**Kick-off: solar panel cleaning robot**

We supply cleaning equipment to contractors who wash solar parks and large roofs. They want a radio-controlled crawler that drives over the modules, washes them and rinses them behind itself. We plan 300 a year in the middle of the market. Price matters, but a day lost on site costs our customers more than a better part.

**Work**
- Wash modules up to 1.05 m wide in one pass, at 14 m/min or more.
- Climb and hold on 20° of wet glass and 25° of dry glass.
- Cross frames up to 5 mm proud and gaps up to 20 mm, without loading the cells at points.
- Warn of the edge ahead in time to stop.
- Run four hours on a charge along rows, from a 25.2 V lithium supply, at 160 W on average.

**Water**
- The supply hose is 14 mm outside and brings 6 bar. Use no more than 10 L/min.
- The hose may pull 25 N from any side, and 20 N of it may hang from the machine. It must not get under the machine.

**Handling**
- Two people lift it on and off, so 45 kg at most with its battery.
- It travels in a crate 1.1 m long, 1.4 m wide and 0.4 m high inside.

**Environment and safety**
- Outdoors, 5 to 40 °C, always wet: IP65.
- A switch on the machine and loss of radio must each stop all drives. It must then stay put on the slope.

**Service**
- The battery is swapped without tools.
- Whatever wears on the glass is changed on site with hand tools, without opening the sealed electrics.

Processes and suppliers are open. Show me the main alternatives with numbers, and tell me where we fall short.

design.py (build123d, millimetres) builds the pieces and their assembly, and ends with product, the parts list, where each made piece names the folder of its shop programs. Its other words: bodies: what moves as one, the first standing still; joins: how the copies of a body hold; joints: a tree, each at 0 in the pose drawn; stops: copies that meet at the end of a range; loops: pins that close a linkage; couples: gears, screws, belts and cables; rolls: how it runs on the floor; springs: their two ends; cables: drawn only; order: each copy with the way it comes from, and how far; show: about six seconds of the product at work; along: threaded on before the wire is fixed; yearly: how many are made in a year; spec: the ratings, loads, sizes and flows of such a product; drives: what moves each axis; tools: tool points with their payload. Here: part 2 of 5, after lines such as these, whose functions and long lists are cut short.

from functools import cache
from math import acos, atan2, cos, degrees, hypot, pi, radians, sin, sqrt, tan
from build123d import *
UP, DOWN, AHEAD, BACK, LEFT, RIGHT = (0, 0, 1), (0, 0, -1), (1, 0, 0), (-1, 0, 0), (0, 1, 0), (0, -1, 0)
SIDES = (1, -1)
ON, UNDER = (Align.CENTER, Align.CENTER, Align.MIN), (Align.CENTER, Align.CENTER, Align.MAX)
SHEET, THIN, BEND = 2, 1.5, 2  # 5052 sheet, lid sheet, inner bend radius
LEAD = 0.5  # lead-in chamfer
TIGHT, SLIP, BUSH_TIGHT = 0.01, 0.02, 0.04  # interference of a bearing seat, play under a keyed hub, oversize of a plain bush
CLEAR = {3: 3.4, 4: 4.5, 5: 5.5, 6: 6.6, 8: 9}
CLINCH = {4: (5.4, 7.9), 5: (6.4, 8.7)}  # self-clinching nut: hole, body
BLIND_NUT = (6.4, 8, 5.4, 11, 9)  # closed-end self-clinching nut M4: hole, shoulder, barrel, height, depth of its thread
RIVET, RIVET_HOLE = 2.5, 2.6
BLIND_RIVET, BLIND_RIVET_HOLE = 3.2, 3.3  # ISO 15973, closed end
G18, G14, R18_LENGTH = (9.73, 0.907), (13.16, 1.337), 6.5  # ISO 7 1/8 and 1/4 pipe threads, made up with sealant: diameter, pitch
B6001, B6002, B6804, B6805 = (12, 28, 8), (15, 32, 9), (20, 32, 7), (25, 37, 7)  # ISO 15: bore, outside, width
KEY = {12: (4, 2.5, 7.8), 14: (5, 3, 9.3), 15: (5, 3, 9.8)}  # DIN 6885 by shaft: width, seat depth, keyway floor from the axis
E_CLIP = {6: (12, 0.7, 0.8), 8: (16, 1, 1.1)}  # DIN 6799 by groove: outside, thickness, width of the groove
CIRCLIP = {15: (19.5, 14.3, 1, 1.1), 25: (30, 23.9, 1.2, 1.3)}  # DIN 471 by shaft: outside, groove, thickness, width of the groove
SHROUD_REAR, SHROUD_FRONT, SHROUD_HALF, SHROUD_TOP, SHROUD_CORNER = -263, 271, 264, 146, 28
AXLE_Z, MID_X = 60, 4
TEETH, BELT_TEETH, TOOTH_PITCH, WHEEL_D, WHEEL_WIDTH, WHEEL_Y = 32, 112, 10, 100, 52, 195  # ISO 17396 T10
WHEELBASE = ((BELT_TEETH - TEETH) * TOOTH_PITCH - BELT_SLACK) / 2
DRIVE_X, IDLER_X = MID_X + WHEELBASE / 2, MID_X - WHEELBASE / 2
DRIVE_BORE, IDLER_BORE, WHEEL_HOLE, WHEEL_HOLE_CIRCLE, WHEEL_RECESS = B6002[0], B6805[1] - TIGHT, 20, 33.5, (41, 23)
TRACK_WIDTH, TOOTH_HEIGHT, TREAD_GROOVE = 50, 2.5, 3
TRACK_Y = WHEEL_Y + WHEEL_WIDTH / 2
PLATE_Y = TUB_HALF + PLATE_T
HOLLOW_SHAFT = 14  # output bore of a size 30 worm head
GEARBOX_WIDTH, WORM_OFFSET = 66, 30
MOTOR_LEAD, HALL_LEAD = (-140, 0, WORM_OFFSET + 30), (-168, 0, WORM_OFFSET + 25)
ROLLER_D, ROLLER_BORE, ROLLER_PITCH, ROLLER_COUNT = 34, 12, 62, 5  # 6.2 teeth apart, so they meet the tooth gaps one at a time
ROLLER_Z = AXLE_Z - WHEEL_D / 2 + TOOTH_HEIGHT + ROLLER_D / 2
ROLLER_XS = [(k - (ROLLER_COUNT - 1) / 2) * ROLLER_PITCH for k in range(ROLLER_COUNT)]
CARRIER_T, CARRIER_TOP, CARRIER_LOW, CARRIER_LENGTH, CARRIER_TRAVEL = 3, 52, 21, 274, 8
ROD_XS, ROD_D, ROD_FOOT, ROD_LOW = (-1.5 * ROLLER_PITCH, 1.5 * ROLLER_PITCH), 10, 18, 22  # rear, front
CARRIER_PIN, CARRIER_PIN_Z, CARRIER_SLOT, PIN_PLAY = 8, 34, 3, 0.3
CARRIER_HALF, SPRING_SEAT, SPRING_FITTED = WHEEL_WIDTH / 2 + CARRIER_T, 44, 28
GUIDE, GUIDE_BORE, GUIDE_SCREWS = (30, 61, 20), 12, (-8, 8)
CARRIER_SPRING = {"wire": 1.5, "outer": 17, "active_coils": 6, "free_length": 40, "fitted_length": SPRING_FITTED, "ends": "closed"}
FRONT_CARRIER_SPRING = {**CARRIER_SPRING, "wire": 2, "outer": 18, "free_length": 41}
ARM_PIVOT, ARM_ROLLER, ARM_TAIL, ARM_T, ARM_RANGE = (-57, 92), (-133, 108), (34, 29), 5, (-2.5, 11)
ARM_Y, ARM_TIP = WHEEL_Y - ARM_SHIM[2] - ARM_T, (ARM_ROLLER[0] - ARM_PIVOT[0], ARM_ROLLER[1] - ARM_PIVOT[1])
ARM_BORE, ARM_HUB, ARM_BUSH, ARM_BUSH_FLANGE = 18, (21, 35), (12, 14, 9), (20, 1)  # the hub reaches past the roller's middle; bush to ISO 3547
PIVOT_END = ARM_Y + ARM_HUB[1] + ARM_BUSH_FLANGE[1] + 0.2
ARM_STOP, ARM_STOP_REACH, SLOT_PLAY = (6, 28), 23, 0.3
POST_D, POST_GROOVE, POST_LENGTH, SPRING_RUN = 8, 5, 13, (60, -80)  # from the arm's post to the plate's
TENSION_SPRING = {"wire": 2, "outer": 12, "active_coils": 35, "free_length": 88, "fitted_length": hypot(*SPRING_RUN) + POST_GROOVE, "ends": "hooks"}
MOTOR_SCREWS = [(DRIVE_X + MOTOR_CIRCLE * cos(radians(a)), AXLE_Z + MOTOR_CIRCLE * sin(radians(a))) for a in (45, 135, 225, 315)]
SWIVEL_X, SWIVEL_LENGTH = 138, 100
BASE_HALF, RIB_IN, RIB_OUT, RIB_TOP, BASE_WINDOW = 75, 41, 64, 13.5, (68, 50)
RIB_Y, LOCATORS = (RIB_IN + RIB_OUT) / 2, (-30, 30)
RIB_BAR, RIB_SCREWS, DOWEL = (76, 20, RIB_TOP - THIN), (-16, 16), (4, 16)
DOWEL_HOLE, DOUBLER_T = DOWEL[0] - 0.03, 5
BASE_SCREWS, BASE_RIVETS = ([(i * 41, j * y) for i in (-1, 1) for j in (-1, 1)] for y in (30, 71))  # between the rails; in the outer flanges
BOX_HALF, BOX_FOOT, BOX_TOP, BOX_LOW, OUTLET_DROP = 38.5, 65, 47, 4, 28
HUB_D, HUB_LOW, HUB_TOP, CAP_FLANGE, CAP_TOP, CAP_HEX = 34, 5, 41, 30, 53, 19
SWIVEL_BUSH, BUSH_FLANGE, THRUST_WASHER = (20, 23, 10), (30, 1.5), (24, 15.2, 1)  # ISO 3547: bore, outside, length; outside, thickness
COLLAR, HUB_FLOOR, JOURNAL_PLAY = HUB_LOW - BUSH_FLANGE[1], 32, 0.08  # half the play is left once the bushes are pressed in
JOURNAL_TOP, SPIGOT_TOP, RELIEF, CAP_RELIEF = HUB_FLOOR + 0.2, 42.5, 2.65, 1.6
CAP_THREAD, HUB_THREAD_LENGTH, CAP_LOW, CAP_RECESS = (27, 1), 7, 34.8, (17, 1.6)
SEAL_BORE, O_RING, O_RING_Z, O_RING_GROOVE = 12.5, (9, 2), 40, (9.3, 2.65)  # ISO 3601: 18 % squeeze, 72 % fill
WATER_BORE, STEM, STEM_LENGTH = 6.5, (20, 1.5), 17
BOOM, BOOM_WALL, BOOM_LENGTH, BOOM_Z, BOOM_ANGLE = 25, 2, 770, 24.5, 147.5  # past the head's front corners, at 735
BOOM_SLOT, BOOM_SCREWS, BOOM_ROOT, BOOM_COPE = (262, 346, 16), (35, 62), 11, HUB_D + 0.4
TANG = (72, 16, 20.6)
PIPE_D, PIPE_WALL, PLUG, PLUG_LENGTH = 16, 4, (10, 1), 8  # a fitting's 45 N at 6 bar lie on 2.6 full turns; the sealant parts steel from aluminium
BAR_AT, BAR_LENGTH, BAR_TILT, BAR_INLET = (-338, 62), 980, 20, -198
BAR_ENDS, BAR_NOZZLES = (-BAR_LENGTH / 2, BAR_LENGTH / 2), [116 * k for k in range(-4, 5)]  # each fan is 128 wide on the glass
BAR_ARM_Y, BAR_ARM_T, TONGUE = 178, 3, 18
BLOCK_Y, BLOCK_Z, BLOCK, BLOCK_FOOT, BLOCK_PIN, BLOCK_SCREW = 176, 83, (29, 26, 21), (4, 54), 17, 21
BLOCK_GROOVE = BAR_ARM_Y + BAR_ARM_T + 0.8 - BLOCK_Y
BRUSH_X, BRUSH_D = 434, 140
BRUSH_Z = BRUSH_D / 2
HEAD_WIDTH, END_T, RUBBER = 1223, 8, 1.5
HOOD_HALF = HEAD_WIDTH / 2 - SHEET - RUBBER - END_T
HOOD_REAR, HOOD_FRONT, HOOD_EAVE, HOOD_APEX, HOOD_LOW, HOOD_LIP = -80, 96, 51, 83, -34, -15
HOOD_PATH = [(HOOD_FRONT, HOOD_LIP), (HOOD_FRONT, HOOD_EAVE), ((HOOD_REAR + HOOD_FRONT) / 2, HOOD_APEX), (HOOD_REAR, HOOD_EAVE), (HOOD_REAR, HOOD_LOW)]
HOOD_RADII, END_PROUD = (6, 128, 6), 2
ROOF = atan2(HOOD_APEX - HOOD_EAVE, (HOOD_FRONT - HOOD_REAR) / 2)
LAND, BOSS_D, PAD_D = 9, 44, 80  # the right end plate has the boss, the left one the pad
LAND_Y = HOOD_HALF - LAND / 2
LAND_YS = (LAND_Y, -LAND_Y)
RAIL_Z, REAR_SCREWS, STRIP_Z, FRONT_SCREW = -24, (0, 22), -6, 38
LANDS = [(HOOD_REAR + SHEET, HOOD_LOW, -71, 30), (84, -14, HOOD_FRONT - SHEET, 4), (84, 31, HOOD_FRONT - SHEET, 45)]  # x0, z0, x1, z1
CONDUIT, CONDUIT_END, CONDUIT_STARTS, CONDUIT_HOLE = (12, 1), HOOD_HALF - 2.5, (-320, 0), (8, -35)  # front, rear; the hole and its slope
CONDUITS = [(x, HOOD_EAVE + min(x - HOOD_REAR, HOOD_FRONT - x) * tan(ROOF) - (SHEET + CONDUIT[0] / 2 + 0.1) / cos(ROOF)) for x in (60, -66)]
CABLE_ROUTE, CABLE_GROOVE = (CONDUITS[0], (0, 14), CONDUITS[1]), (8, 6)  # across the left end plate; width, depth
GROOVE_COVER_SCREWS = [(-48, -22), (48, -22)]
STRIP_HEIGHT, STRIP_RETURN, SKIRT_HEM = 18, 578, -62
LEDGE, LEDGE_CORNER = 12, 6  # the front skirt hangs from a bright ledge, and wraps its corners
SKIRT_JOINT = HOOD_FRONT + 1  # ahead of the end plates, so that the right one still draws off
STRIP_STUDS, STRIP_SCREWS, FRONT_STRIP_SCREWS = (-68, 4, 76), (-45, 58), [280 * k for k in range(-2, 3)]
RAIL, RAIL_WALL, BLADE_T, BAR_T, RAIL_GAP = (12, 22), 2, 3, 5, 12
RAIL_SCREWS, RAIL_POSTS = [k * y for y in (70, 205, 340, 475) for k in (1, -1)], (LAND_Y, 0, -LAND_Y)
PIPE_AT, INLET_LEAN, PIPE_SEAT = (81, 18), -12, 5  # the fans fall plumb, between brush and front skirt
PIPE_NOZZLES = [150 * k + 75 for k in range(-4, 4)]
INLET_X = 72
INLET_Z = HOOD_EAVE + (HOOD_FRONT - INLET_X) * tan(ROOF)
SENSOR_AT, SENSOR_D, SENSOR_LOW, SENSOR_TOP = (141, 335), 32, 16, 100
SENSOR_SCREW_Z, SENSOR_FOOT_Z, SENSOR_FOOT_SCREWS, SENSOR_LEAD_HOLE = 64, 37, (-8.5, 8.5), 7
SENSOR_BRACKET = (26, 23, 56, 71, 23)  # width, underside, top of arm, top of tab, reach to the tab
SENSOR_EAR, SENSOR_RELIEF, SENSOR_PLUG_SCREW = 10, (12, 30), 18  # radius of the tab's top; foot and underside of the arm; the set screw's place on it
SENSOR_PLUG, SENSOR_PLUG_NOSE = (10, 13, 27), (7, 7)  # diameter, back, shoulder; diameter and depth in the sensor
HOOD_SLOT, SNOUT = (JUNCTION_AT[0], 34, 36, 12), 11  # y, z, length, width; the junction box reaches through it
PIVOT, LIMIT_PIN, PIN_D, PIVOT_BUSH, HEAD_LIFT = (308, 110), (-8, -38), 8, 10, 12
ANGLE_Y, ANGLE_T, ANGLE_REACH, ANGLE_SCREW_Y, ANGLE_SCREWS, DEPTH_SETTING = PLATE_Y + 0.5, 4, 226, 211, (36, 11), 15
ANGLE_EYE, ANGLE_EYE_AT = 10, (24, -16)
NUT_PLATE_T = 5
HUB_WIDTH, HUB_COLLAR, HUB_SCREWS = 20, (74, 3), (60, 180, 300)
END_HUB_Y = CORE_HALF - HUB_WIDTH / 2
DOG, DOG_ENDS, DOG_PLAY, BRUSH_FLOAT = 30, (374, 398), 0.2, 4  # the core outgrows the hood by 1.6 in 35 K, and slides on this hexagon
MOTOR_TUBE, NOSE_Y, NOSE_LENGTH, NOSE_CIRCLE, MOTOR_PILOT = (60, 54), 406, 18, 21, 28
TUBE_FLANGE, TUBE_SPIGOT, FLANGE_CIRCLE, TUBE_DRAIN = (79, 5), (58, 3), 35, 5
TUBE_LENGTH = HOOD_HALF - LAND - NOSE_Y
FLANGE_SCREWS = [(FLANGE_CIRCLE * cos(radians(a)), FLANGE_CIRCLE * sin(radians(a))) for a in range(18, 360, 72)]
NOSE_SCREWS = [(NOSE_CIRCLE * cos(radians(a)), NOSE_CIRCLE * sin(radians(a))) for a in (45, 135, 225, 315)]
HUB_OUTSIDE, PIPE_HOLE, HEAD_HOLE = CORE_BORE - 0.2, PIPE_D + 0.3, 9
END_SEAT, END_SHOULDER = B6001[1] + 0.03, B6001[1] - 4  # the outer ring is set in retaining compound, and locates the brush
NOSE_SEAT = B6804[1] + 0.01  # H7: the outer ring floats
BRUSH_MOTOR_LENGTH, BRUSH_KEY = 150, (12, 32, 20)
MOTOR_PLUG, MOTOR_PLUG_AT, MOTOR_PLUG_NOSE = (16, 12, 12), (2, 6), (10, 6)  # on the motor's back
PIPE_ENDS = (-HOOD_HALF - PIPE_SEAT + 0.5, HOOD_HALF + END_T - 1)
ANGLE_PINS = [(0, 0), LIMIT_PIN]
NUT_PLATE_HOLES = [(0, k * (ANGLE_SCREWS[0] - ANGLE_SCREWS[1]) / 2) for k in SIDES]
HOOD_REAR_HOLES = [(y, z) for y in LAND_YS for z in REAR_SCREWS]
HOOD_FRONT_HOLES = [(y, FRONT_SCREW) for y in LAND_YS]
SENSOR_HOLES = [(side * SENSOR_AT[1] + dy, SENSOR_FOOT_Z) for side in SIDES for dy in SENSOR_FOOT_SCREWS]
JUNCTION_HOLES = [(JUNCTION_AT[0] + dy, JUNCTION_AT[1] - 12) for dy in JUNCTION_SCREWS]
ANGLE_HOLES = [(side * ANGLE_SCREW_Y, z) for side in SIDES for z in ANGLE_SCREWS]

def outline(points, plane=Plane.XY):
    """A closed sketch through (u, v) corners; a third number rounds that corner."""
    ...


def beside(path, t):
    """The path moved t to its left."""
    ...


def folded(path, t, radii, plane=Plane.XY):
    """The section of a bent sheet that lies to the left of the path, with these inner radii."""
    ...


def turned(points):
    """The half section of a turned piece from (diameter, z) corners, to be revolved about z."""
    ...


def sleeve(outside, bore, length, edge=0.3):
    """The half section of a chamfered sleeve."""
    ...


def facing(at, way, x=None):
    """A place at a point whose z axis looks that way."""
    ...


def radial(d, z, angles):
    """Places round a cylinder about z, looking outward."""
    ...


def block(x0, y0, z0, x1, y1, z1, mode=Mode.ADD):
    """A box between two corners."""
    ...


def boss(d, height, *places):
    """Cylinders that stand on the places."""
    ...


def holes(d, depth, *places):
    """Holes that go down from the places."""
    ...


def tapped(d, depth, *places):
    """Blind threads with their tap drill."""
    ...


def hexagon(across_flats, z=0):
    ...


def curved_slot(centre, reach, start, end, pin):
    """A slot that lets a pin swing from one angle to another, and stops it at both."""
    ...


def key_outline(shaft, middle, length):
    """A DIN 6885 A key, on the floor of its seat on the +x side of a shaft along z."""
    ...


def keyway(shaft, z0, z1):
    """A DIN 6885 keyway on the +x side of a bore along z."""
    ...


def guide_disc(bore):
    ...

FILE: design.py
@cache
def make_drive_disc():
    """The drive wheel's inner disc, round the bearing housing."""
    return guide_disc(WHEEL_RECESS[0])


@cache
def make_carrier():
    """The channel that holds the five rollers; it rocks on a pin in each rod, the rear one in a slot. z = 0 is its top."""
    half, low, pin = CARRIER_HALF, CARRIER_LOW - CARRIER_TOP, CARRIER_PIN + PIN_PLAY
    rear, front = ((x, CARRIER_PIN_Z - CARRIER_TOP) for x in ROD_XS)
    with BuildPart() as carrier:
        extrude(folded([(half, low), (half, 0), (-half, 0), (-half, low)], CARRIER_T, 4, Plane.YZ), CARRIER_LENGTH / 2, both=True)
        fillet(carrier.edges().filter_by(Axis.Y).group_by(Axis.Z)[0], 8)
        holes(CLEAR[6], 2 * half, *[facing((x, half, ROLLER_Z - CARRIER_TOP), LEFT) for x in ROLLER_XS])
        holes(ROD_FOOT + 4, CARRIER_T, *[(x, 0, 0) for x in ROD_XS])
        with BuildSketch(Plane.XZ):
            with Locations(front):
                Circle(pin / 2)
            with Locations(rear):
                SlotOverall(pin + CARRIER_SLOT, pin)
        extrude(amount=half, both=True, mode=Mode.SUBTRACT)
    return carrier.part


@cache
def make_roller():
    with BuildPart() as roller:
        revolve(sleeve(ROLLER_D, ROLLER_BORE, TRACK_WIDTH + 1, LEAD), Axis.Z)
    return roller.part


@cache
def make_roller_axle():
    d = ROLLER_BORE - 0.1
    with BuildPart() as axle:
        revolve(turned([(0, 0), (d - 2 * LEAD, 0), (d, LEAD), (d, WHEEL_WIDTH - LEAD), (d - 2 * LEAD, WHEEL_WIDTH), (0, WHEEL_WIDTH)]), Axis.Z)
        tapped(6, 12, facing((0, 0, 0), DOWN), (0, 0, WHEEL_WIDTH))
    return axle.part


ROD_TAP, ROD_TAP_DEPTH = facing((0, 0, ROD_LOW - SPRING_SEAT), DOWN), 11.5


@cache
def make_carrier_rod():
    """Slides in the guide block; its shoulder and its clip end the travel. z = 0 is the spring's seat; a set screw locks the pin in its foot."""
    d, low, shoulder, clip = ROD_D - 0.08, ROD_LOW - SPRING_SEAT, SPRING_FITTED - CARRIER_TRAVEL, SPRING_FITTED + GUIDE[2]
    groove = clip + E_CLIP[8][2]
    with BuildPart() as rod:
        revolve(turned([(0, low), (ROD_FOOT - 2 * LEAD, low), (ROD_FOOT, low + LEAD), (ROD_FOOT, 0), (13, 0), (13, shoulder), (d, shoulder), (d, clip),
                        (8, clip), (8, groove), (d, groove), (d, clip + 4 - LEAD), (d - 2 * LEAD, clip + 4), (0, clip + 4)]), Axis.Z)
        holes(CARRIER_PIN, ROD_FOOT, facing((0, ROD_FOOT / 2, CARRIER_PIN_Z - SPRING_SEAT), LEFT))
        holes(6, ROD_TAP_DEPTH, ROD_TAP)
    return rod.part


@cache
def make_guide_block():
    """Stands out from the side plate along y; the rod's bush is at the origin."""
    root = PLATE_Y - TRACK_Y
    with BuildPart() as guide:
        extrude(outline([(-GUIDE[0] / 2, root), (GUIDE[0] / 2, root), (GUIDE[0] / 2, root + GUIDE[1], 10), (-GUIDE[0] / 2, root + GUIDE[1], 10)]), GUIDE[2] / 2, both=True)
        holes(GUIDE_BORE, GUIDE[2], (0, 0, GUIDE[2] / 2))
        chamfer([e for e in guide.edges().filter_by(GeomType.CIRCLE) if abs(e.radius - GUIDE_BORE / 2) < 1e-6], LEAD)
        tapped(5, 12, *[facing((x, root, 0), RIGHT) for x in GUIDE_SCREWS])
    return guide.part


def coil(spring):
    with BuildPart() as tube:
        boss(spring["outer"], spring["fitted_length"], (0, 0, 0))
        holes(spring["outer"] - 2 * spring["wire"], spring["fitted_length"], (0, 0, spring["fitted_length"]))
    return tube.part


@cache
def make_carrier_spring():
    return coil(CARRIER_SPRING)


@cache
def make_front_carrier_spring():
    return coil(FRONT_CARRIER_SPRING)


@cache
def make_tension_spring():
    return coil(TENSION_SPRING)


@cache
def make_tension_arm():
    """Arches over the rear guide block: the spring pulls its tail down, and its roller lifts the track's upper run. A pin in its slot ends the swing both ways."""
    (x, z), (tail_x, tail_z), (low, high) = ARM_TIP, ARM_TAIL, ARM_RANGE
    with BuildPart() as arm:
        extrude(outline([(-14, -14, 12), (33, -14, 8), (tail_x + 9, tail_z + 8, 7), (tail_x - 9, tail_z + 8, 7), (12, z + 10, 10), (x - 10, z + 10, 9), (x - 10, z - 10, 9),
                         (x + 10, z - 10, 8), (x + 22, 12, 8), (-14, 8, 4)]), ARM_T, dir=UP)
        extrude(curved_slot((0, 0), ARM_STOP_REACH, -high, -low, ARM_STOP[0]), ARM_T, dir=UP, mode=Mode.SUBTRACT)
        holes(ARM_BORE, ARM_T, (0, 0, ARM_T))
        holes(CLEAR[6], ARM_T, (x, z, ARM_T))
        holes(5, ARM_T, (tail_x, tail_z, ARM_T))
    return arm.part


@cache
def make_arm_hub():
    """Pressed into the tension arm up to its shoulder; a flanged bush sits in each end."""
    (d, length), spigot, bore, edge = ARM_HUB, ARM_BORE + 0.05, ARM_BUSH[1], 0.3
    with BuildPart() as hub:
        revolve(turned([(bore + 2 * edge, 0), (spigot - 2 * LEAD, 0), (spigot, LEAD), (spigot, ARM_T), (d, ARM_T), (d, length - LEAD), (d - 2 * LEAD, length),
                        (bore + 2 * edge, length), (bore, length - edge), (bore, edge)]), Axis.Z)
    return hub.part


@cache
def make_arm_pivot():
    d, foot, shoulder, end = ARM_BUSH[0] - JOURNAL_PLAY, ARM_HUB[0], ARM_Y - ARM_BUSH_FLANGE[1] - PLATE_Y, PIVOT_END - PLATE_Y
    with BuildPart() as pivot:
        revolve(turned([(CLEAR[6], 0), (foot - 2 * LEAD, 0), (foot, LEAD), (foot, shoulder), (d, shoulder), (d, end - LEAD), (d - 2 * LEAD, end), (CLEAR[6], end)]), Axis.Z)
    return pivot.part


# ================================================================ swivel and boom
@cache
def make_swivel_base():
    """Two raised rails, on which the swivel box is clamped; z = 0 is the lid."""
    top = RIB_TOP - THIN
    half = [(RIB_IN, 0), (RIB_IN, top), (RIB_OUT, top), (RIB_OUT, 0), (BASE_HALF, 0)]
    with BuildPart() as base:
        extrude(folded([(-y, z) for y, z in half[::-1]] + half, THIN, THIN, Plane.YZ), SWIVEL_LENGTH / 2, both=True)
        with BuildSketch():
            RectangleRounded(*BASE_WINDOW, 6)
        extrude(amount=THIN, mode=Mode.SUBTRACT)
        holes(CLEAR[4], THIN, *[(x, y, THIN) for x, y in BASE_SCREWS])
        holes(RIVET_HOLE, THIN, *[(x, y, THIN) for x, y in BASE_RIVETS])
        holes(CLEAR[5], THIN, *[(0, side * RIB_Y, RIB_TOP) for side in SIDES])
        holes(CLEAR[4], THIN, *[(x, side * RIB_Y, RIB_TOP) for x in LOCATORS for side in SIDES])
    return base.part


@cache
def make_rib_bar():
    """Fills a rail of the base: it takes the thumb screw and both dowels, and is screwed to the lid's stiffener."""
    with BuildPart() as bar:
        Box(*RIB_BAR, align=ON)
        holes(5, RIB_BAR[2], *[(x, 0, RIB_BAR[2]) for x in (0, *RIB_SCREWS)])
        holes(DOWEL_HOLE, RIB_BAR[2], *[(x, 0, RIB_BAR[2]) for x in LOCATORS])
    return bar.part


@cache
def make_swivel_box():
    wall, top = BOX_HALF - SHEET, BOX_TOP - SHEET
    path = [(-BOX_FOOT, RIB_TOP), (-wall, RIB_TOP), (-wall, top), (wall, top), (wall, RIB_TOP), (BOX_FOOT, RIB_TOP)]
    with BuildPart() as box:
        extrude(folded(path, SHEET, BEND, Plane.YZ), SWIVEL_LENGTH / 2, both=True)
        holes(STEM[0] + 0.2, SHEET, (0, 0, BOX_TOP))
        holes(CLEAR[5], SHEET, *[(0, side * RIB_Y, RIB_TOP + SHEET) for side in SIDES])
        holes(CLEAR[4], SHEET, *[(x, side * RIB_Y, RIB_TOP + SHEET) for x in LOCATORS for side in SIDES])
    return box.part


@cache
def make_box_doubler():
    """Welded under the box's top, where the spindle stands."""
    with BuildPart() as doubler:
        with BuildSketch():
            RectangleRounded(SWIVEL_LENGTH - 2 * SHEET, 2 * (BOX_HALF - SHEET - BEND), 2)
            Circle(STEM[0] / 2 + 0.25, mode=Mode.SUBTRACT)
        extrude(amount=DOUBLER_T)
    return doubler.part


@cache
def make_box_back():
    wall, top = BOX_HALF - SHEET, BOX_TOP - SHEET
    with BuildPart() as back:
        extrude(outline([(-wall, BOX_LOW), (wall, BOX_LOW), (wall, top, BEND), (-wall, top, BEND)]), SHEET, dir=UP)
    return back.part


@cache
def make_box_front():
    with BuildPart() as front:
        add(make_box_back())
        holes(18, SHEET, (0, BOX_TOP - OUTLET_DROP + 2, SHEET))
    return front.part


@cache
def make_spindle():
    """The hollow post that the boom turns about; z = 0 is the top of the box."""
    journal, spigot, clip = SWIVEL_BUSH[0] - JOURNAL_PLAY, SEAL_BORE - 0.4, JOURNAL_TOP + THRUST_WASHER[2]
    d, core, (root, width) = STEM[0], G14[0] - G14[1], O_RING_GROOVE
    low, high = O_RING_Z - width / 2, O_RING_Z + width / 2
    with BuildPart() as spindle:
        revolve(turned([(G14[0], -STEM_LENGTH), (d - 2, -STEM_LENGTH), (d, 1 - STEM_LENGTH), (d, -RELIEF), (d - 2.3, -RELIEF), (d - 2.3, 0),
                        (35, 0), (36, LEAD), (36, COLLAR - LEAD), (35, COLLAR), (journal, COLLAR), (journal, JOURNAL_TOP - LEAD), (journal - 2 * LEAD, JOURNAL_TOP),
                        (15, JOURNAL_TOP), (15, clip), (14.3, clip), (14.3, clip + 1.1), (15, clip + 1.1),  # DIN 471 groove
                        (15, clip + 2.3), (14.4, clip + 2.6), (spigot, clip + 2.6), (spigot, low), (root, low), (root, high), (spigot, high),
                        (spigot, SPIGOT_TOP - LEAD), (spigot - 2 * LEAD, SPIGOT_TOP), (WATER_BORE, SPIGOT_TOP), (WATER_BORE, -2), (core, -2), (core, -6), (G14[0], -6)]), Axis.Z)
    return spindle.part


@cache
def make_boom_hub():
    """Turns on a bush at each end of its bore; its tang enters the boom along x."""
    seat, (d, pitch), thread = SWIVEL_BUSH[1], CAP_THREAD, HUB_TOP - HUB_THREAD_LENGTH
    with BuildPart() as hub:
        boss(HUB_D, HUB_TOP - HUB_LOW, (0, 0, HUB_LOW))
        with BuildSketch(Plane.XY.offset(BOOM_Z)) as plan:
            Circle(HUB_D / 2)
            Rectangle(TANG[0], TANG[1], align=(Align.MIN, Align.CENTER))
            fillet([v for v in plan.vertices() if abs(abs(v.Y) - TANG[1] / 2) < 1e-6], 6.5)
        extrude(amount=TANG[2] / 2, both=True)
        revolve(turned([(0, HUB_LOW), (seat + 2 * LEAD, HUB_LOW), (seat, HUB_LOW + LEAD), (seat, HUB_FLOOR - LEAD), (seat + 2 * LEAD, HUB_FLOOR),
                        (d - pitch, HUB_FLOOR), (d - pitch, thread), (d, thread), (d, HUB_TOP), (0, HUB_TOP)]), Axis.Z, mode=Mode.SUBTRACT)
        tapped(5, 12, *[facing((x, 0, BOOM_Z - TANG[2] / 2), DOWN) for x in BOOM_SCREWS])
    return hub.part


@cache
def make_swivel_cap():
    """Seats on the hub, seals on the spindle and takes the 1/4 elbow."""
    d, relief, top, mouth = CAP_THREAD[0], HUB_TOP - CAP_RELIEF, HUB_TOP + 3, CAP_LOW + CAP_RECESS[1]
    with BuildPart() as cap:
        revolve(turned([(SEAL_BORE + 1.2, mouth), (CAP_RECESS[0], mouth), (CAP_RECESS[0], CAP_LOW), (d - 1.4, CAP_LOW), (d, CAP_LOW + 0.7), (d, relief),
                        (d - 1.6, relief), (d - 1.6, HUB_TOP), (CAP_FLANGE, HUB_TOP), (CAP_FLANGE, top - 1), (CAP_FLANGE - 2, top), (G14[0], top),
                        (G14[0], top - 1), (SEAL_BORE, top - 1), (SEAL_BORE, mouth + 1.6)]), Axis.Z)
        extrude(hexagon(CAP_HEX, top), CAP_TOP - top)
        holes(G14[0], CAP_TOP - top, (0, 0, CAP_TOP))
    return cap.part


@cache
def make_boom():
    """Square tube, coped to the hub; the hose enters by the slot and leaves at the tip."""
    start, end, width = BOOM_SLOT
    with BuildPart() as boom:
        with BuildSketch(Plane.YZ.offset(BOOM_ROOT)):
            RectangleRounded(BOOM, BOOM, 1)
            Rectangle(BOOM - 2 * BOOM_WALL, BOOM - 2 * BOOM_WALL, mode=Mode.SUBTRACT)
        extrude(amount=BOOM_LENGTH - BOOM_ROOT)
        holes(BOOM_COPE, BOOM, (0, 0, BOOM / 2))
        with BuildSketch(Plane.XY.offset(BOOM / 2)):
            with Locations(((start + end) / 2, 0)):
                SlotOverall(end - start, width)
        extrude(amount=-BOOM_WALL, mode=Mode.SUBTRACT)
        holes(CLEAR[5], BOOM_WALL, *[facing((x, 0, -BOOM / 2), DOWN) for x in BOOM_SCREWS])
    return boom.part


# ================================================================ spray pipes, along y with their nozzles downward
def pipe_ports(inlet, lean, nozzles):
    """The inlet, then the nozzles."""
    return [Rot(0, turn, 0) * Pos(0, y, PIPE_D / 2) for y, turn in ((inlet, lean), *[(y, 180) for y in nozzles])]


BAR_PORTS, PIPE_PORTS = pipe_ports(BAR_INLET, 0, BAR_NOZZLES), pipe_ports(0, INLET_LEAN, PIPE_NOZZLES)
PORT_DEPTH = PIPE_D / 2


def spray_pipe(y0, y1, ports):
    ends = facing((0, y1, 0), LEFT), facing((0, y0, 0), RIGHT)
    with BuildPart() as pipe:
        boss(PIPE_D, y1 - y0, facing((0, y0, 0), LEFT))
        holes(PIPE_D - 2 * PIPE_WALL, y1 - y0, facing((0, y1, 0), LEFT))
        holes(PLUG[0], PLUG_LENGTH + 2, *ends)
        holes(PLUG[0] - PLUG[1], PLUG_LENGTH + 5, *ends)
        holes(G18[0], PORT_DEPTH, *ports)
        holes(8.8, PORT_DEPTH + 3, *ports)
    return pipe.part


@cache
def make_rinse_bar():
    return spray_pipe(*BAR_ENDS, BAR_PORTS)


@cache
def make_nozzle_pipe():
    return spray_pipe(*PIPE_ENDS, PIPE_PORTS)


@cache
def make_bar_arm():
    """Welded to the rinse bar, which is its origin; the tongue slides into the block."""
    end, z = SHROUD_REAR - BLOCK_FOOT[0] - 1 - BAR_AT[0], BLOCK_Z - BAR_AT[1]
    knee = SHROUD_REAR - BLOCK[0] - 4 - BAR_AT[0]
    with BuildPart() as arm:
        extrude(outline([(-1, 6.5), (4.5, -5), (knee + 2, z - TONGUE / 2, 8), (end, z - TONGUE / 2, 2), (end, z + TONGUE / 2, 2), (knee - 2, z + TONGUE / 2, 8)]), BAR_ARM_T, dir=UP)
        holes(PIPE_D, BAR_ARM_T, (0, 0, BAR_ARM_T))
        holes(5.3, BAR_ARM_T, (SHROUD_REAR - BLOCK_PIN - BAR_AT[0], z, BAR_ARM_T))
    return arm.part


def block_outline():
    (length, height, _), (foot, span) = BLOCK, BLOCK_FOOT
    half = [(0, span / 2), (-foot, span / 2), (-foot, height / 2, 3.5), (-length, height / 2, 3)]
    return outline(half + [(p[0], -p[1], *p[2:]) for p in half[::-1]])


def tongue_groove(beyond=0):
    """The groove in a bar block, and so far beyond its mouth."""
    mouth, end, half = -BLOCK[0] - beyond, 1 - BLOCK_FOOT[0], TONGUE / 2 + 0.3
    return outline([(mouth, half), (end, half, 3.5), (end, -half, 3.5), (mouth, -half)])


@cache
def make_bar_block():
    """Socket for a rinse bar arm, locked by a ring plunger; z looks outward."""
    with BuildPart() as socket:
        extrude(block_outline(), BLOCK[2], dir=UP)
        extrude(tongue_groove(), BLOCK_GROOVE, dir=UP, mode=Mode.SUBTRACT)
        holes(10, BLOCK[2], (-BLOCK_PIN, 0, BLOCK[2]))
        holes(CLEAR[4], BLOCK_FOOT[0], *[facing((0, k * BLOCK_SCREW, BLOCK[2] / 2), AHEAD) for k in SIDES])
    return socket.part

# ================================================================ brush head; the origin is the middle of the brush
@cache
def make_hood():
    def rear(spots):
        return [facing((HOOD_REAR, y, z), BACK) for y, z in spots]

    def front(spots):
        return [facing((HOOD_FRONT, y, z), AHEAD) for y, z in spots]

    with BuildPart() as hood:
        extrude(folded(HOOD_PATH, SHEET, HOOD_RADII, Plane.XZ), HOOD_HALF, both=True)
        holes(CLEAR[4], SHEET, *rear(HOOD_REAR_HOLES + JUNCTION_HOLES + [(y, RAIL_Z) for y in LAND_YS]),
              *front(HOOD_FRONT_HOLES + SENSOR_HOLES + [(y, STRIP_Z) for y in LAND_YS]))
        holes(CLEAR[5], SHEET, *rear(ANGLE_HOLES))
        holes(CLINCH[4][0], SHEET, *rear([(0, RAIL_Z)]), *front([(y, STRIP_Z) for y in FRONT_STRIP_SCREWS]))
        holes(SENSOR_LEAD_HOLE, SHEET, *front([(side * SENSOR_AT[1], SENSOR_FOOT_Z) for side in SIDES]))
        holes(15, SHEET, facing((INLET_X, 0, INLET_Z), (sin(ROOF), 0, cos(ROOF))))
        with BuildSketch(Plane.YZ.offset(HOOD_REAR)):
            with Locations(HOOD_SLOT[:2]):
                SlotOverall(*HOOD_SLOT[2:])
        extrude(amount=SHEET, mode=Mode.SUBTRACT)
    return hood.part


def conduit(start):
    """Tacked under the hood's roof, along y; it keeps the leads from the bristles."""
    with BuildPart() as tube:
        boss(CONDUIT[0], CONDUIT_END - start, facing((0, start, 0), LEFT))
        holes(CONDUIT[0] - 2 * CONDUIT[1], CONDUIT_END - start, facing((0, CONDUIT_END, 0), LEFT))
    return tube.part


CONDUIT_PORT = Rot(0, 90 - CONDUIT_HOLE[1], 0) * Pos(0, SENSOR_AT[1], CONDUIT[0] / 2)


@cache
def make_front_conduit():
    """The right sensor's lead enters its end, the left one's its side."""
    with BuildPart() as tube:
        add(conduit(CONDUIT_STARTS[0]))
        holes(CONDUIT_HOLE[0], CONDUIT[0] / 2, CONDUIT_PORT)
    return tube.part


@cache
def make_rear_conduit():
    """Brings the leads of motor and sensors to the junction box."""
    return conduit(CONDUIT_STARTS[1])


def end_outline(plane=Plane.XY):
    """Stands a little proud of the hood's roof and back."""
    _, front, apex, rear, low = beside(HOOD_PATH, -END_PROUD)
    eave, crown, _ = (r + SHEET + END_PROUD for r in HOOD_RADII)
    return outline([(HOOD_FRONT, HOOD_LOW, 5), (HOOD_FRONT, front[1] + END_PROUD * tan(ROOF), eave), (*apex, crown), (*rear, eave), (*low, 3)], plane)


def land_taps(y):
    return [*[facing((HOOD_REAR + SHEET, y, z), BACK) for z in (RAIL_Z, *REAR_SCREWS)], *[facing((HOOD_FRONT - SHEET, y, z), AHEAD) for z in (STRIP_Z, FRONT_SCREW)]]


def strip_taps(side):
    return [facing((x, side * END_T, STRIP_Z), (0, side, 0)) for x in STRIP_STUDS + STRIP_SCREWS]


def end_plate(side, boss_d):
    """Plate, lands for the hood's screws and a boss; y = 0 is the face against the hood's end."""
    inward = (0, -side, 0)
    with BuildPart() as plate:
        extrude(end_outline(Plane.XZ), END_T, dir=(0, side, 0))
        for x0, z0, x1, z1 in LANDS:
            block(x0, 0, z0, x1, -side * LAND, z1)
        with BuildSketch(Plane.XZ):
            Circle(boss_d / 2)
            add(end_outline(), mode=Mode.INTERSECT)
        extrude(amount=LAND, dir=inward)
        holes(4, 12, *land_taps(-side * LAND / 2))
        holes(4, END_T, *strip_taps(side))
    return plate.part


PIPE_SET_SCREW = facing((HOOD_FRONT, END_T / 2, PIPE_AT[1]), AHEAD)


def cable_groove():
    """From conduit to conduit, past the motor's back."""
    with BuildSketch(Plane.XZ.offset(LAND)) as groove:
        with BuildLine(mode=Mode.PRIVATE) as route:
            FilletPolyline(*CABLE_ROUTE, radius=10)
        SlotArc(route.wire(), CABLE_GROOVE[0])
    return groove.sketch


@cache
def make_left_end_plate():
    """The motor tube's flange is screwed to its pad, and centred in the pad's bore; the leads lie in the groove."""
    with BuildPart() as plate:
        add(end_plate(1, PAD_D))
        holes(TUBE_SPIGOT[0], LAND, facing((0, -LAND, 0), RIGHT))
        chamfer([e for e in plate.edges().filter_by(GeomType.CIRCLE).group_by(Axis.Y)[0] if e.radius < FLANGE_CIRCLE], LEAD)
        extrude(cable_groove(), LAND + CABLE_GROOVE[1], dir=LEFT, mode=Mode.SUBTRACT)
        holes(PIPE_HOLE, END_T, facing((PIPE_AT[0], 0, PIPE_AT[1]), RIGHT))
        tapped(4, 9, *[facing((x, -LAND, z), RIGHT) for x, z in FLANGE_SCREWS])
        holes(4, END_T, *[facing((x, 0, z), RIGHT) for x, z in GROOVE_COVER_SCREWS])
        holes(4, 10, PIPE_SET_SCREW)
    return plate.part


@cache
def make_groove_cover():
    """A horseshoe round the pad, which shuts the leads in their groove."""
    front, _, rear = CABLE_ROUTE
    with BuildPart() as cover:
        with BuildSketch():
            add(outline([(-56, -30, 4), (56, -30, 4), (70, 42, 4), front, rear, (-70, 32, 4)]))
            Circle(PAD_D / 2 + 0.5, mode=Mode.SUBTRACT)
            with Locations(*CONDUITS):
                Circle(CONDUIT[0] / 2 + 3, mode=Mode.SUBTRACT)
            with Locations(*GROOVE_COVER_SCREWS):
                Circle(CLEAR[4] / 2, mode=Mode.SUBTRACT)
        extrude(amount=THIN)
    return cover.part


@cache
def make_right_end_plate():
    """Its boss holds the brush's 6001 bearing; with its five screws out, plate and brush are drawn off to the right."""
    with BuildPart() as plate:
        add(end_plate(-1, BOSS_D))
        holes(END_SEAT, B6001[2], facing((0, LAND, 0), LEFT))
        holes(END_SHOULDER, LAND, facing((0, LAND, 0), LEFT))
        chamfer([e for e in plate.edges().filter_by(GeomType.CIRCLE).group_by(Axis.Y)[-1] if e.radius < BOSS_D / 2 - 1], LEAD)
        holes(PIPE_HOLE, PIPE_SEAT, facing((PIPE_AT[0], 0, PIPE_AT[1]), LEFT))
    return plate.part


HUB_TAPS = radial(HUB_OUTSIDE, 0, HUB_SCREWS)
DOG_SCREW = facing((0, DOG / 2, sum(DOG_ENDS) / 2 + 4), LEFT)


@cache
def make_drive_hub():
    """A pointed hexagon on the gearmotor's shaft, which runs in the tube's 6804; the brush's socket slips over it. z counts from the middle of the brush."""
    (start, end), journal, seat, bore = DOG_ENDS, B6804[0] + TIGHT, NOSE_Y + B6804[2], BRUSH_KEY[0]
    with BuildPart() as hub:
        revolve(turned([(bore + 2 * LEAD, start), (DOG - 4, start), (DOG + 6, start + 5), (DOG + 6, end), (23, end), (23, NOSE_Y), (journal, NOSE_Y), (journal, seat - LEAD),
                        (journal - 2 * LEAD, seat), (bore + 2 * LEAD, seat), (bore, seat - LEAD), (bore, start + LEAD)]), Axis.Z)
        extrude(hexagon(DOG, start), seat - start, mode=Mode.INTERSECT)
        keyway(bore, start, seat)
        holes(4, DOG / 2, DOG_SCREW)
    return hub.part


@cache
def make_end_hub():
    """Screwed into the core's right end, up to its collar; z = 0 is the plane of the screws."""
    half, journal, seat = HUB_WIDTH / 2, B6001[0] + TIGHT, HOOD_HALF - LAND - END_HUB_Y
    (collar, width), end = HUB_COLLAR, seat + B6001[2]
    with BuildPart() as hub:
        revolve(turned([(0, -half), (HUB_OUTSIDE - 2, -half), (HUB_OUTSIDE, 1 - half), (HUB_OUTSIDE, half), (collar, half), (collar, half + width - LEAD),
                        (collar - 2 * LEAD, half + width), (24, half + width), (16, half + width + 4), (16, seat), (journal, seat), (journal, end - LEAD),
                        (journal - 2 * LEAD, end), (0, end)]), Axis.Z)
        tapped(4, 10, *HUB_TAPS)
    return hub.part


@cache
def make_motor_tube():
    """Holds the gearmotor inside the brush's core, 4 clear of it. Its nose, at z = 0, takes the 6804 and the motor's pilot; its flange squares it on the end plate."""
    (d, bore), (flange, t), spigot = MOTOR_TUBE, TUBE_FLANGE, TUBE_SPIGOT[0] - 0.04
    back, end = TUBE_LENGTH - t, TUBE_LENGTH + TUBE_SPIGOT[1]
    with BuildPart() as tube:
        revolve(turned([(NOSE_SEAT + 2 * LEAD, 0), (d - 4, 0), (d, 2), (d, back), (flange - 2 * LEAD, back), (flange, back + LEAD), (flange, TUBE_LENGTH), (spigot, TUBE_LENGTH),
                        (spigot, end - LEAD), (spigot - 2 * LEAD, end), (bore + 2 * LEAD, end), (bore, end - LEAD), (bore, NOSE_LENGTH), (MOTOR_PILOT, NOSE_LENGTH),
                        (MOTOR_PILOT, B6804[2]), (NOSE_SEAT, B6804[2]), (NOSE_SEAT, LEAD)]), Axis.Z)
        holes(CLEAR[4], NOSE_LENGTH, *[(x, y, NOSE_LENGTH) for x, y in NOSE_SCREWS])
        holes(CLEAR[4], t, *[(x, -z, TUBE_LENGTH) for x, z in FLANGE_SCREWS])
        for z in (NOSE_LENGTH + TUBE_DRAIN / 2 + LEAD, back - 10):  # one of the two is always the low end
            holes(TUBE_DRAIN, d - bore, *radial(d, z, [90]))
    return tube.part


def plunger_taps(side):
    return [facing((x, side * ANGLE_T, z), (0, side, 0)) for x, z in ANGLE_PINS]


@cache
def make_left_head_angle():
    """Hangs the hood on two plungers, the upper one at the origin; its slots set the depth of the bristles."""
    wall, rise = BRUSH_X + HOOD_REAR - PIVOT[0], BRUSH_Z - PIVOT[1]
    low, top = rise + ANGLE_SCREWS[1] - DEPTH_SETTING - 7, rise + ANGLE_SCREWS[0] + 7
    with BuildPart() as angle:
        extrude(folded([(30, 0), (wall, 0), (wall, ANGLE_REACH - ANGLE_Y)], ANGLE_T, 5, Plane.XY.offset(low)), top - low, dir=UP)
        fillet(angle.edges().filter_by(Axis.X).group_by(Axis.Y)[-1], 5)
        extrude(outline([(32, low), (32, top), (28, top, 5), (16, 15, 10), (-16, 15, 14), (-24, low, 12)], Plane.XZ), ANGLE_T, dir=LEFT)
        holes(12, ANGLE_T, *plunger_taps(1))
        holes(ANGLE_EYE, ANGLE_T, facing((ANGLE_EYE_AT[0], ANGLE_T, ANGLE_EYE_AT[1]), LEFT))
        with BuildSketch(Plane.YZ.offset(wall)):
            with Locations(*[(ANGLE_SCREW_Y - ANGLE_Y, rise + z - DEPTH_SETTING / 2) for z in ANGLE_SCREWS]):
                SlotOverall(DEPTH_SETTING + 5, CLEAR[5], rotation=90)
        extrude(amount=-ANGLE_T, mode=Mode.SUBTRACT)
    return angle.part


@cache
def make_right_head_angle():
    with BuildPart() as angle:
        add(mirror(make_left_head_angle(), Plane.XZ, mode=Mode.PRIVATE))
    return angle.part


@cache
def make_nut_plate():
    """Backs the hood behind a head angle."""
    with BuildPart() as plate:
        with BuildSketch():
            RectangleRounded(40, ANGLE_SCREWS[0] - ANGLE_SCREWS[1] + 16, 4)
        extrude(amount=NUT_PLATE_T)
        holes(5, NUT_PLATE_T, *[(x, y, NUT_PLATE_T) for x, y in NUT_PLATE_HOLES])
    return plate.part


def sensor_plan(start):
    """The bracket from above, from x = start to its saddle."""
    width, reach = SENSOR_BRACKET[0], SENSOR_AT[0] - HOOD_FRONT
    with BuildSketch() as plan:
        with Locations((start, 0)):
            Rectangle(reach - 11 - start, width, align=(Align.MIN, Align.CENTER))
        with Locations((reach, 0)):
            Circle(SENSOR_D / 2, mode=Mode.SUBTRACT)
    return plan.sketch


SENSOR_REACH = SENSOR_AT[0] - SENSOR_D / 2 - HOOD_FRONT
SENSOR_PLUG_SEAT = facing((SENSOR_REACH + 1, 0, SENSOR_FOOT_Z), AHEAD)
SENSOR_PLUG_TAP = Pos(SENSOR_PLUG_SCREW, 0, SENSOR_BRACKET[2])
SENSOR_PLUG_SEAT_DEPTH, SENSOR_PLUG_TAP_DEPTH = SENSOR_REACH + 1 - SENSOR_PLUG[1], SENSOR_BRACKET[2] - SENSOR_FOOT_Z - 3


@cache
def make_sensor_bracket():
    """x = 0 is the hood's front. The sensor is pushed onto the plug in the saddle, and one screw holds it there."""
    width, low, arm, top, tab = SENSOR_BRACKET
    with BuildPart() as bracket:
        extrude(Pos(0, 0, low) * sensor_plan(0), arm - low)
        extrude(Pos(0, 0, arm) * sensor_plan(tab), top - arm)
        extrude(outline([(-width / 2, low), (width / 2, low), (width / 2, top, SENSOR_EAR), (-width / 2, top, SENSOR_EAR)], Plane.YZ), 2 * SENSOR_REACH, dir=AHEAD, mode=Mode.INTERSECT)
        block(SENSOR_RELIEF[0], -width, low, 2 * SENSOR_REACH, width, SENSOR_RELIEF[1], Mode.SUBTRACT)
        holes(CLEAR[4], 12, facing((tab, 0, SENSOR_SCREW_Z), BACK))
        holes(SENSOR_LEAD_HOLE, SENSOR_REACH, facing((0, 0, SENSOR_FOOT_Z), BACK))
        holes(SENSOR_PLUG[0], SENSOR_PLUG_SEAT_DEPTH, SENSOR_PLUG_SEAT)
        with Locations(SENSOR_PLUG_SEAT * Pos(0, 0, -SENSOR_PLUG_SEAT_DEPTH)):
            Cone(0, SENSOR_PLUG[0] / 2, 3, align=UNDER, mode=Mode.SUBTRACT)  # the drill's point
        holes(4, SENSOR_PLUG_TAP_DEPTH, SENSOR_PLUG_TAP)
        tapped(4, 10, *[facing((0, y, SENSOR_FOOT_Z), BACK) for y in SENSOR_FOOT_SCREWS])
    return bracket.part


def rail_holes(ys):
    return [facing((0, y, 0), AHEAD) for y in ys]


@cache
def make_rail():
    """A channel that clamps the squeegee; the post screws pass through it and bear on the bar. x = 0 is its back."""
    (depth, height), t = RAIL, RAIL_WALL
    half = [(0, height / 2), (depth, height / 2), (depth, height / 2 - t), (t, height / 2 - t)]
    with BuildPart() as rail:
        extrude(outline(half + [(x, -z) for x, z in half[::-1]], Plane.XZ), HEAD_WIDTH / 2, both=True)
        holes(CLEAR[4], t, *[facing((0, y, 0), BACK) for y in RAIL_SCREWS])
        holes(HEAD_HOLE, t, *[facing((0, y, 0), BACK) for y in RAIL_POSTS])
    return rail.part


def blade_section():
    floor, lean = -BRUSH_Z - RAIL_Z, radians(50)
    return folded([(-16 * tan(lean), floor), (0, floor + 16), (0, RAIL[1] / 2 + 1.5)], BLADE_T, 20, Plane.XZ)


@cache
def make_blade():
    """The squeegee, an extruded profile whose lip trails on the glass; x = 0 is its front."""
    with BuildPart() as blade:
        extrude(blade_section(), HEAD_WIDTH / 2, both=True)
        holes(CLEAR[4], BLADE_T, *rail_holes(RAIL_SCREWS))
        holes(HEAD_HOLE, BLADE_T, *rail_holes(RAIL_POSTS))
    return blade.part


@cache
def make_blade_bar():
    with BuildPart() as bar:
        block(-BAR_T, -HEAD_WIDTH / 2, -RAIL[1] / 2, 0, HEAD_WIDTH / 2, RAIL[1] / 2)
        holes(4, BAR_T, *rail_holes(RAIL_SCREWS))
        holes(CLEAR[4], BAR_T, *rail_holes(RAIL_POSTS))
    return bar.part


@cache
def make_rail_spacer():
    with BuildPart() as spacer:
        revolve(turned([(CLEAR[4], 0), (9 - 2 * LEAD, 0), (9, LEAD), (9, RAIL_GAP - LEAD), (9 - 2 * LEAD, RAIL_GAP), (CLEAR[4], RAIL_GAP)]), Axis.Z)
    return spacer.part


@cache
def make_end_strip():
    """Clamps an end skirt and wraps the front corner; y = 0 is its outer face."""
    front = HOOD_FRONT + LEDGE + RUBBER + SHEET
    with BuildPart() as strip:
        extrude(folded([(front, STRIP_RETURN - HEAD_WIDTH / 2), (front, 0), (HOOD_REAR, 0)], SHEET, LEDGE_CORNER + RUBBER), STRIP_HEIGHT / 2, both=True)
        holes(CLEAR[4], SHEET, *[facing((x, 0, 0), LEFT) for x in STRIP_STUDS + STRIP_SCREWS], facing((front, LAND_Y - HEAD_WIDTH / 2, 0), AHEAD))
    return strip.part


@cache
def make_front_strip():
    with BuildPart() as strip:
        with BuildSketch():
            RectangleRounded(2 * STRIP_RETURN - 2, STRIP_HEIGHT, 2)
        extrude(amount=SHEET)
        holes(CLEAR[4], SHEET, *[(y, 0, SHEET) for y in FRONT_STRIP_SCREWS])
    return strip.part


@cache
def make_ledge():
    """A channel whose flanges stand on the hood's front; x = 0 is its back."""
    half = [(0, STRIP_HEIGHT / 2), (LEDGE, STRIP_HEIGHT / 2), (LEDGE, STRIP_HEIGHT / 2 - THIN), (THIN, STRIP_HEIGHT / 2 - THIN)]
    with BuildPart() as ledge:
        extrude(outline(half + [(x, -z) for x, z in half[::-1]], Plane.XZ), STRIP_RETURN - 1, both=True)
        holes(CLEAR[4], THIN, *[facing((0, y, 0), BACK) for y in FRONT_STRIP_SCREWS])
    return ledge.part


@cache
def make_ledge_corner():
    """Rounds off an end of the ledge; x = 0 is the hood's front, y = 0 the end plate's outer face."""
    length = HOOD_HALF + END_T - STRIP_RETURN
    with BuildPart() as corner:
        extrude(outline([(0, 0), (0, -length), (LEDGE, -length), (LEDGE, 0, LEDGE_CORNER)]), STRIP_HEIGHT / 2, both=True)
        holes(CLEAR[4], LEDGE, facing((LEDGE, LAND_Y - HOOD_HALF - END_T, 0), AHEAD))
    return corner.part


@cache
def make_end_skirt():
    top, hem = STRIP_HEIGHT / 2, SKIRT_HEM - STRIP_Z
    with BuildPart() as skirt:
        extrude(outline([(HOOD_REAR, top), (HOOD_REAR, hem, 3), (SKIRT_JOINT - 0.5, hem), (SKIRT_JOINT - 0.5, top)]), RUBBER, dir=UP)
        holes(CLEAR[4], RUBBER, *[(x, 0, RUBBER) for x in STRIP_STUDS + STRIP_SCREWS])
    return skirt.part


@cache
def make_front_skirt():
    """It meets the end skirts behind the corners; x = 0 is the ledge's front, z = 0 the line of its screws."""
    back, side = SKIRT_JOINT - HOOD_FRONT - LEDGE, HOOD_HALF + END_T
    with BuildPart() as skirt:
        section = folded([(back, side), (0, side), (0, -side), (back, -side)], RUBBER, LEDGE_CORNER, Plane.XY.offset(STRIP_HEIGHT / 2))
        extrude(section, STRIP_HEIGHT / 2 + STRIP_Z - SKIRT_HEM, dir=DOWN)
        holes(CLEAR[4], RUBBER, *[facing((RUBBER, y, 0), AHEAD) for y in (*LAND_YS, *FRONT_STRIP_SCREWS)])
    return skirt.part


# ================================================================ standard parts
CAP_HEAD = {3: (5.5, 2.5), 4: (7, 3), 5: (8.5, 4), 6: (10, 5)}  # ISO 4762: head, key
BUTTON_HEAD = {3: (5.7, 2), 4: (7.6, 2.5), 5: (9.5, 3), 6: (10.5, 4), 8: (14, 5)}  # ISO 7380: head, key
NUTS = {4: (7, 3.2), 12: (18, 6), 16: (24, 8), 19: (22, 3), 20: (30, 10)}  # across flats, height


@cache
def cap_screw(d, length):
    head, key = CAP_HEAD[d]
    with BuildPart() as screw:
        revolve(turned([(0, -length), (d, -length), (d, 0), (head, 0), (head, 0.9 * d), (0.9 * head, d), (0, d)]), Axis.Z)
        extrude(hexagon(key, d), -0.55 * d, mode=Mode.SUBTRACT)
    return screw.part


@cache
def button_screw(d, length):
    (head, key), height = BUTTON_HEAD[d], 0.55 * d
    with BuildPart() as screw:
        with BuildSketch(Plane.XZ):
            with BuildLine():
                Polyline((0.7 * key, height), (0, height), (0, -length), (d / 2, -length), (d / 2, 0), (head / 2, 0), (head / 2, 0.15 * height))
                RadiusArc((head / 2, 0.15 * height), (0.7 * key, height), -0.6 * head)
            make_face()
        revolve(axis=Axis.Z)
        extrude(hexagon(key, height), -0.6 * height, mode=Mode.SUBTRACT)
    return screw.part


@cache
def set_screw(d, length, key):
    with BuildPart() as screw:
        boss(d, length, (0, 0, -length))
        extrude(hexagon(key), -2.5, mode=Mode.SUBTRACT)
    return screw.part


@cache
def nut(d):
    flats, height = NUTS[d]
    with BuildPart() as part:
        extrude(hexagon(flats), height)
        holes(d, height, (0, 0, height))
    return part.part


@cache
def ring(outside, bore, height):
    """Washers, bushes, seals, circlips and standoffs."""
    with BuildPart() as part:
        boss(outside, height, (0, 0, 0))
        holes(bore, height, (0, 0, height))
    return part.part


@cache
def clinch_nut(d):
    shank, body = CLINCH[d]
    with BuildPart() as part:
        revolve(turned([(d, -0.9), (shank, -0.9), (shank, 0), (body, 0), (body, 2), (d, 2)]), Axis.Z)
    return part.part


@cache
def blind_nut():
    shank, shoulder, barrel, height, depth = BLIND_NUT
    with BuildPart() as part:
        revolve(turned([(4, -0.9), (shank, -0.9), (shank, 0), (shoulder, 0), (shoulder, 3), (barrel, 3), (barrel, height), (0, height), (0, depth), (4, depth)]), Axis.Z)
    return part.part


@cache
def dowel(d, length):
    with BuildPart() as part:
        boss(d, length, (0, 0, 0))
        chamfer(part.edges().filter_by(GeomType.CIRCLE), 0.4)
    return part.part


@cache
def lock_nut():
    """ISO 10511 M4."""
    flats, height = NUTS[4]
    with BuildPart() as part:
        extrude(hexagon(flats), height)
        revolve(turned([(0, height), (6.6, height), (5.6, 5), (0, 5)]), Axis.Z)
        holes(4, 5, (0, 0, 5))
    return part.part


@cache
def flanged(outside, bore, length, flange, t):
    """Bushes and grommets; the flange lies under z = 0."""
    with BuildPart() as part:
        revolve(turned([(bore, -t), (flange, -t), (flange, 0), (outside, 0), (outside, length), (bore, length)]), Axis.Z)
    return part.part


@cache
def rivet(grip):
    with BuildPart() as part:
        with BuildSketch(Plane.XZ):
            with BuildLine():
                Polyline((2.2, 0), (RIVET / 2, 0), (RIVET / 2, -grip), (2.2, -grip))
                RadiusArc((2.2, -grip), (0, -grip - 1.5), 2.36)
                Line((0, -grip - 1.5), (0, 1.5))
                RadiusArc((0, 1.5), (2.2, 0), 2.36)
            make_face()
        revolve(axis=Axis.Z)
    return part.part


@cache
def blind_rivet(grip):
    """As set, with its closed end swollen behind the sheets; z = 0 is under its head."""
    d = BLIND_RIVET
    with BuildPart() as part:
        revolve(turned([(0, -grip - 4), (d, -grip - 4), (d, -grip - 2.5), (4.4, -grip - 1.5), (4.4, -grip), (d, -grip), (d, 0), (6, 0), (6, 0.3), (3.6, 1), (1.8, 1), (1.8, 0), (0, 0)]), Axis.Z)
    return part.part


def inner_ring(size):
    bore, outside, width = size
    return ring(bore + 0.32 * (outside - bore), bore, width)


@cache
def outer_ring(size):
    """With both seals, whose lips run on the inner ring."""
    bore, outside, width = size
    lip, race = bore + 0.32 * (outside - bore) + 0.04, bore + 0.72 * (outside - bore)
    with BuildPart() as part:
        revolve(turned([(lip, 0.3), (race, 0.3), (race, 0), (outside, 0), (outside, width), (race, width), (race, width - 0.3), (lip, width - 0.3)]), Axis.Z)
    return part.part


@cache
def circlip(shaft):
    outside, groove, t, _ = CIRCLIP[shaft]
    with BuildPart() as clip:
        add(ring(outside, groove, t))
        block(0, -1.5, 0, outside, 1.5, t, Mode.SUBTRACT)
    return clip.part


@cache
def e_clip(groove):
    outside, t, _ = E_CLIP[groove]
    with BuildPart() as clip:
        add(ring(outside, groove, t))
        block(0, -0.41 * groove, 0, outside / 2, 0.41 * groove, t, Mode.SUBTRACT)
    return clip.part


@cache
def clevis_pin():
    """z = 0 is under its head; the groove takes a DIN 6799 clip."""
    d, groove = CARRIER_PIN - 0.05, -2 * CARRIER_HALF - PIN_PLAY
    low = groove - E_CLIP[6][2]
    with BuildPart() as pin:
        revolve(turned([(0, low - 2), (d - 2 * LEAD, low - 2), (d, low - 2 + LEAD), (d, low), (6, low), (6, groove), (d, groove), (d, 0), (12, 0), (12, 2.5), (11, 3), (0, 3)]), Axis.Z)
    return pin.part


@cache
def o_ring():
    with BuildPart() as part:
        with BuildSketch(Plane.XZ):
            with Locations((sum(O_RING) / 2, 0)):
                Circle(O_RING[1] / 2)
        revolve(axis=Axis.Z)
    return part.part


@cache
def key(shaft, length):
    with BuildPart() as part:
        extrude(key_outline(shaft, 0, length), KEY[shaft][0], dir=AHEAD)
    return part.part


@cache
def gland(d):
    flats, top = d + 3, 22 + (d - 12) * 0.75
    with BuildPart() as part:
        revolve(turned([(d - 5, -8), (d, -8), (d, 5.5), (d + 4.7, 5.5), (d + 4.7, top - 5), (d, top), (d - 5, top)]), Axis.Z)
        extrude(hexagon(flats), 3.5)
        holes(d - 5, 3.5, (0, 0, 3.5))
    return part.part


@cache
def breather():
    """Its membrane passes air and no water, so a tub that the spray cools draws none in."""
    with BuildPart() as part:
        revolve(turned([(0, -8), (12, -8), (12, 3), (16, 3), (16, 7), (14, 8), (0, 8)]), Axis.Z)
        extrude(hexagon(17), 3)
        holes(6, 12, facing((0, 0, -8), DOWN))
    return part.part


# ================================================================ bought units
GEARBOX_TAPS = [facing((x - DRIVE_X, side * GEARBOX_WIDTH / 2, z - AXLE_Z), (0, side, 0)) for side in SIDES for x, z in MOTOR_SCREWS]


@cache
def track_motor():
    """Worm head, motor and Hall cap; the hollow output lies along y."""
    with BuildPart() as case:
        extrude(outline([(-31, -31, 6), (31, -31, 6), (31, 31, 6), (-31, 31, 6)], Plane.XZ), GEARBOX_WIDTH / 2, both=True)
        for d, x0, x1 in ((44, -40, 36), (32, 36, 41), (60, -48, -40), (59, -150, -48), (60, -158, -150), (50, -178, -158)):
            boss(d, x1 - x0, facing((x0, 0, WORM_OFFSET), AHEAD))
        boss(12, 5, Pos(MOTOR_LEAD) * Pos(0, 0, -5))
        holes(24.2, GEARBOX_WIDTH, facing((0, GEARBOX_WIDTH / 2, 0), LEFT))
        holes(40.4, 16.2, facing((0, 8.1, 0), LEFT))
        holes(5, 12, *GEARBOX_TAPS)
    return case.part


@cache
def track_motor_output():
    with BuildPart() as output:
        boss(24, GEARBOX_WIDTH - 4, (0, 0, 0))
        boss(40, 16, (0, 0, GEARBOX_WIDTH / 2 - 10))
        holes(HOLLOW_SHAFT, GEARBOX_WIDTH, (0, 0, GEARBOX_WIDTH))
        keyway(HOLLOW_SHAFT, 0, GEARBOX_WIDTH)
    return output.part


def track_line():
    """A point so far outside the roots of the track's teeth, by the count of teeth from under the idler."""
    r, small, pitch = WHEEL_D / 2, ROLLER_D / 2 + TOOTH_HEIGHT, 2 * pi / TEETH
    drive, idler, roller = (DRIVE_X, AXLE_Z, r), (IDLER_X, AXLE_Z, r), (*ARM_ROLLER, small)
    front, rear = (Vector(ARM_ROLLER) - Vector(x, AXLE_Z) for x in (DRIVE_X, IDLER_X))
    leave = atan2(front.Y, front.X) - acos((r - small) / front.length)
    meet = atan2(rear.Y, rear.X) + acos((r - small) / rear.length)
    run = round(WHEELBASE / TOOTH_PITCH)
    first, last = run + (leave + pi / 2) / pitch, BELT_TEETH - (1.5 * pi - meet) / pitch
    long, short = (sqrt(span.length ** 2 - (r - small) ** 2) for span in (front, rear))
    step = (long + (meet - leave) * small + short) / (last - first)
    stations = [(0, *idler, -pi / 2), (run, *drive, -pi / 2), (first, *drive, leave), (first + long / step, *roller, leave),
                (last - short / step, *roller, meet), (last, *idler, meet), (BELT_TEETH, *idler, 1.5 * pi)]

    def at(count, offset):
        count %= BELT_TEETH
        start, end = next(pair for pair in zip(stations, stations[1:]) if count <= pair[1][0])
        _, x, z, radius, a = (p + (q - p) * (count - start[0]) / (end[0] - start[0]) for p, q in zip(start, end))
        return x + (radius + offset) * cos(a), z + (radius + offset) * sin(a)

    return at, BELT_TEETH


@cache
def track():
    """T10 belt of 112 teeth with a grooved tread."""
    at, count = track_line()
    tread = AXLE_Z - WHEEL_D / 2

    def land(a, b, offset):
        p, m, q = at(a, offset), at((a + b) / 2, offset), at(b, offset)
        return ThreePointArc(p, m, q) if hypot((p[0] + q[0]) / 2 - m[0], (p[1] + q[1]) / 2 - m[1]) > 0.02 else Line(p, q)

    with BuildPart() as belt:
        with BuildSketch(Plane.XZ):
            with BuildLine():
                for k in range(0, count, 2):
                    land(k - 0.8, k + 0.8, tread)
                    Polyline(at(k + 0.8, tread), at(k + 0.9, tread - TREAD_GROOVE), at(k + 1.1, tread - TREAD_GROOVE), at(k + 1.2, tread))
            make_face()
            with BuildLine():
                for k in range(count):
                    Polyline(at(k - 0.265, 0), at(k - 0.175, -TOOTH_HEIGHT), at(k + 0.175, -TOOTH_HEIGHT), at(k + 0.265, 0))
                    land(k + 0.265, k + 0.735, 0)
            make_face(mode=Mode.SUBTRACT)
        extrude(amount=TRACK_WIDTH / 2, both=True)
    return belt.part


@cache
def spring_post():
    with BuildPart() as post:
        revolve(turned([(0, -ARM_T), (5, -ARM_T), (5, 0), (POST_D, 0), (POST_D, 5.5), (POST_GROOVE, 5.5), (POST_GROOVE, 8.5), (POST_D, 8.5), (POST_D, POST_LENGTH), (0, POST_LENGTH)]), Axis.Z)
        extrude(hexagon(4, POST_LENGTH), -3, mode=Mode.SUBTRACT)
    return post.part


@cache
def brush_motor():
    """Planetary head and motor, with a keyed socket in its back; z = 0 is the mounting face."""
    with BuildPart() as case:
        revolve(turned([(12.2, 2), (MOTOR_PILOT - 0.05, 2), (MOTOR_PILOT - 0.05, 0), (52, 0), (52, -48), (50, -48), (50, -54), (52, -54), (52, -BRUSH_MOTOR_LENGTH + 4), (48, -BRUSH_MOTOR_LENGTH),
                        (0, -BRUSH_MOTOR_LENGTH), (0, -14.1), (24.2, -14.1), (24.2, -5.9), (12.2, -5.9)]), Axis.Z)
        holes(4, 10, *[(x, y, 0) for x, y in NOSE_SCREWS])
        holes(*MOTOR_PLUG_NOSE, facing((*MOTOR_PLUG_AT, -BRUSH_MOTOR_LENGTH), DOWN))
    return case.part


@cache
def motor_plug():
    """Its leads leave sideways; z = 0 is the motor's back."""
    d, depth = MOTOR_PLUG_NOSE
    with BuildPart() as plug:
        Box(*MOTOR_PLUG, align=ON)
        boss(d + BUSH_TIGHT, depth, (0, 0, -depth))
    return plug.part
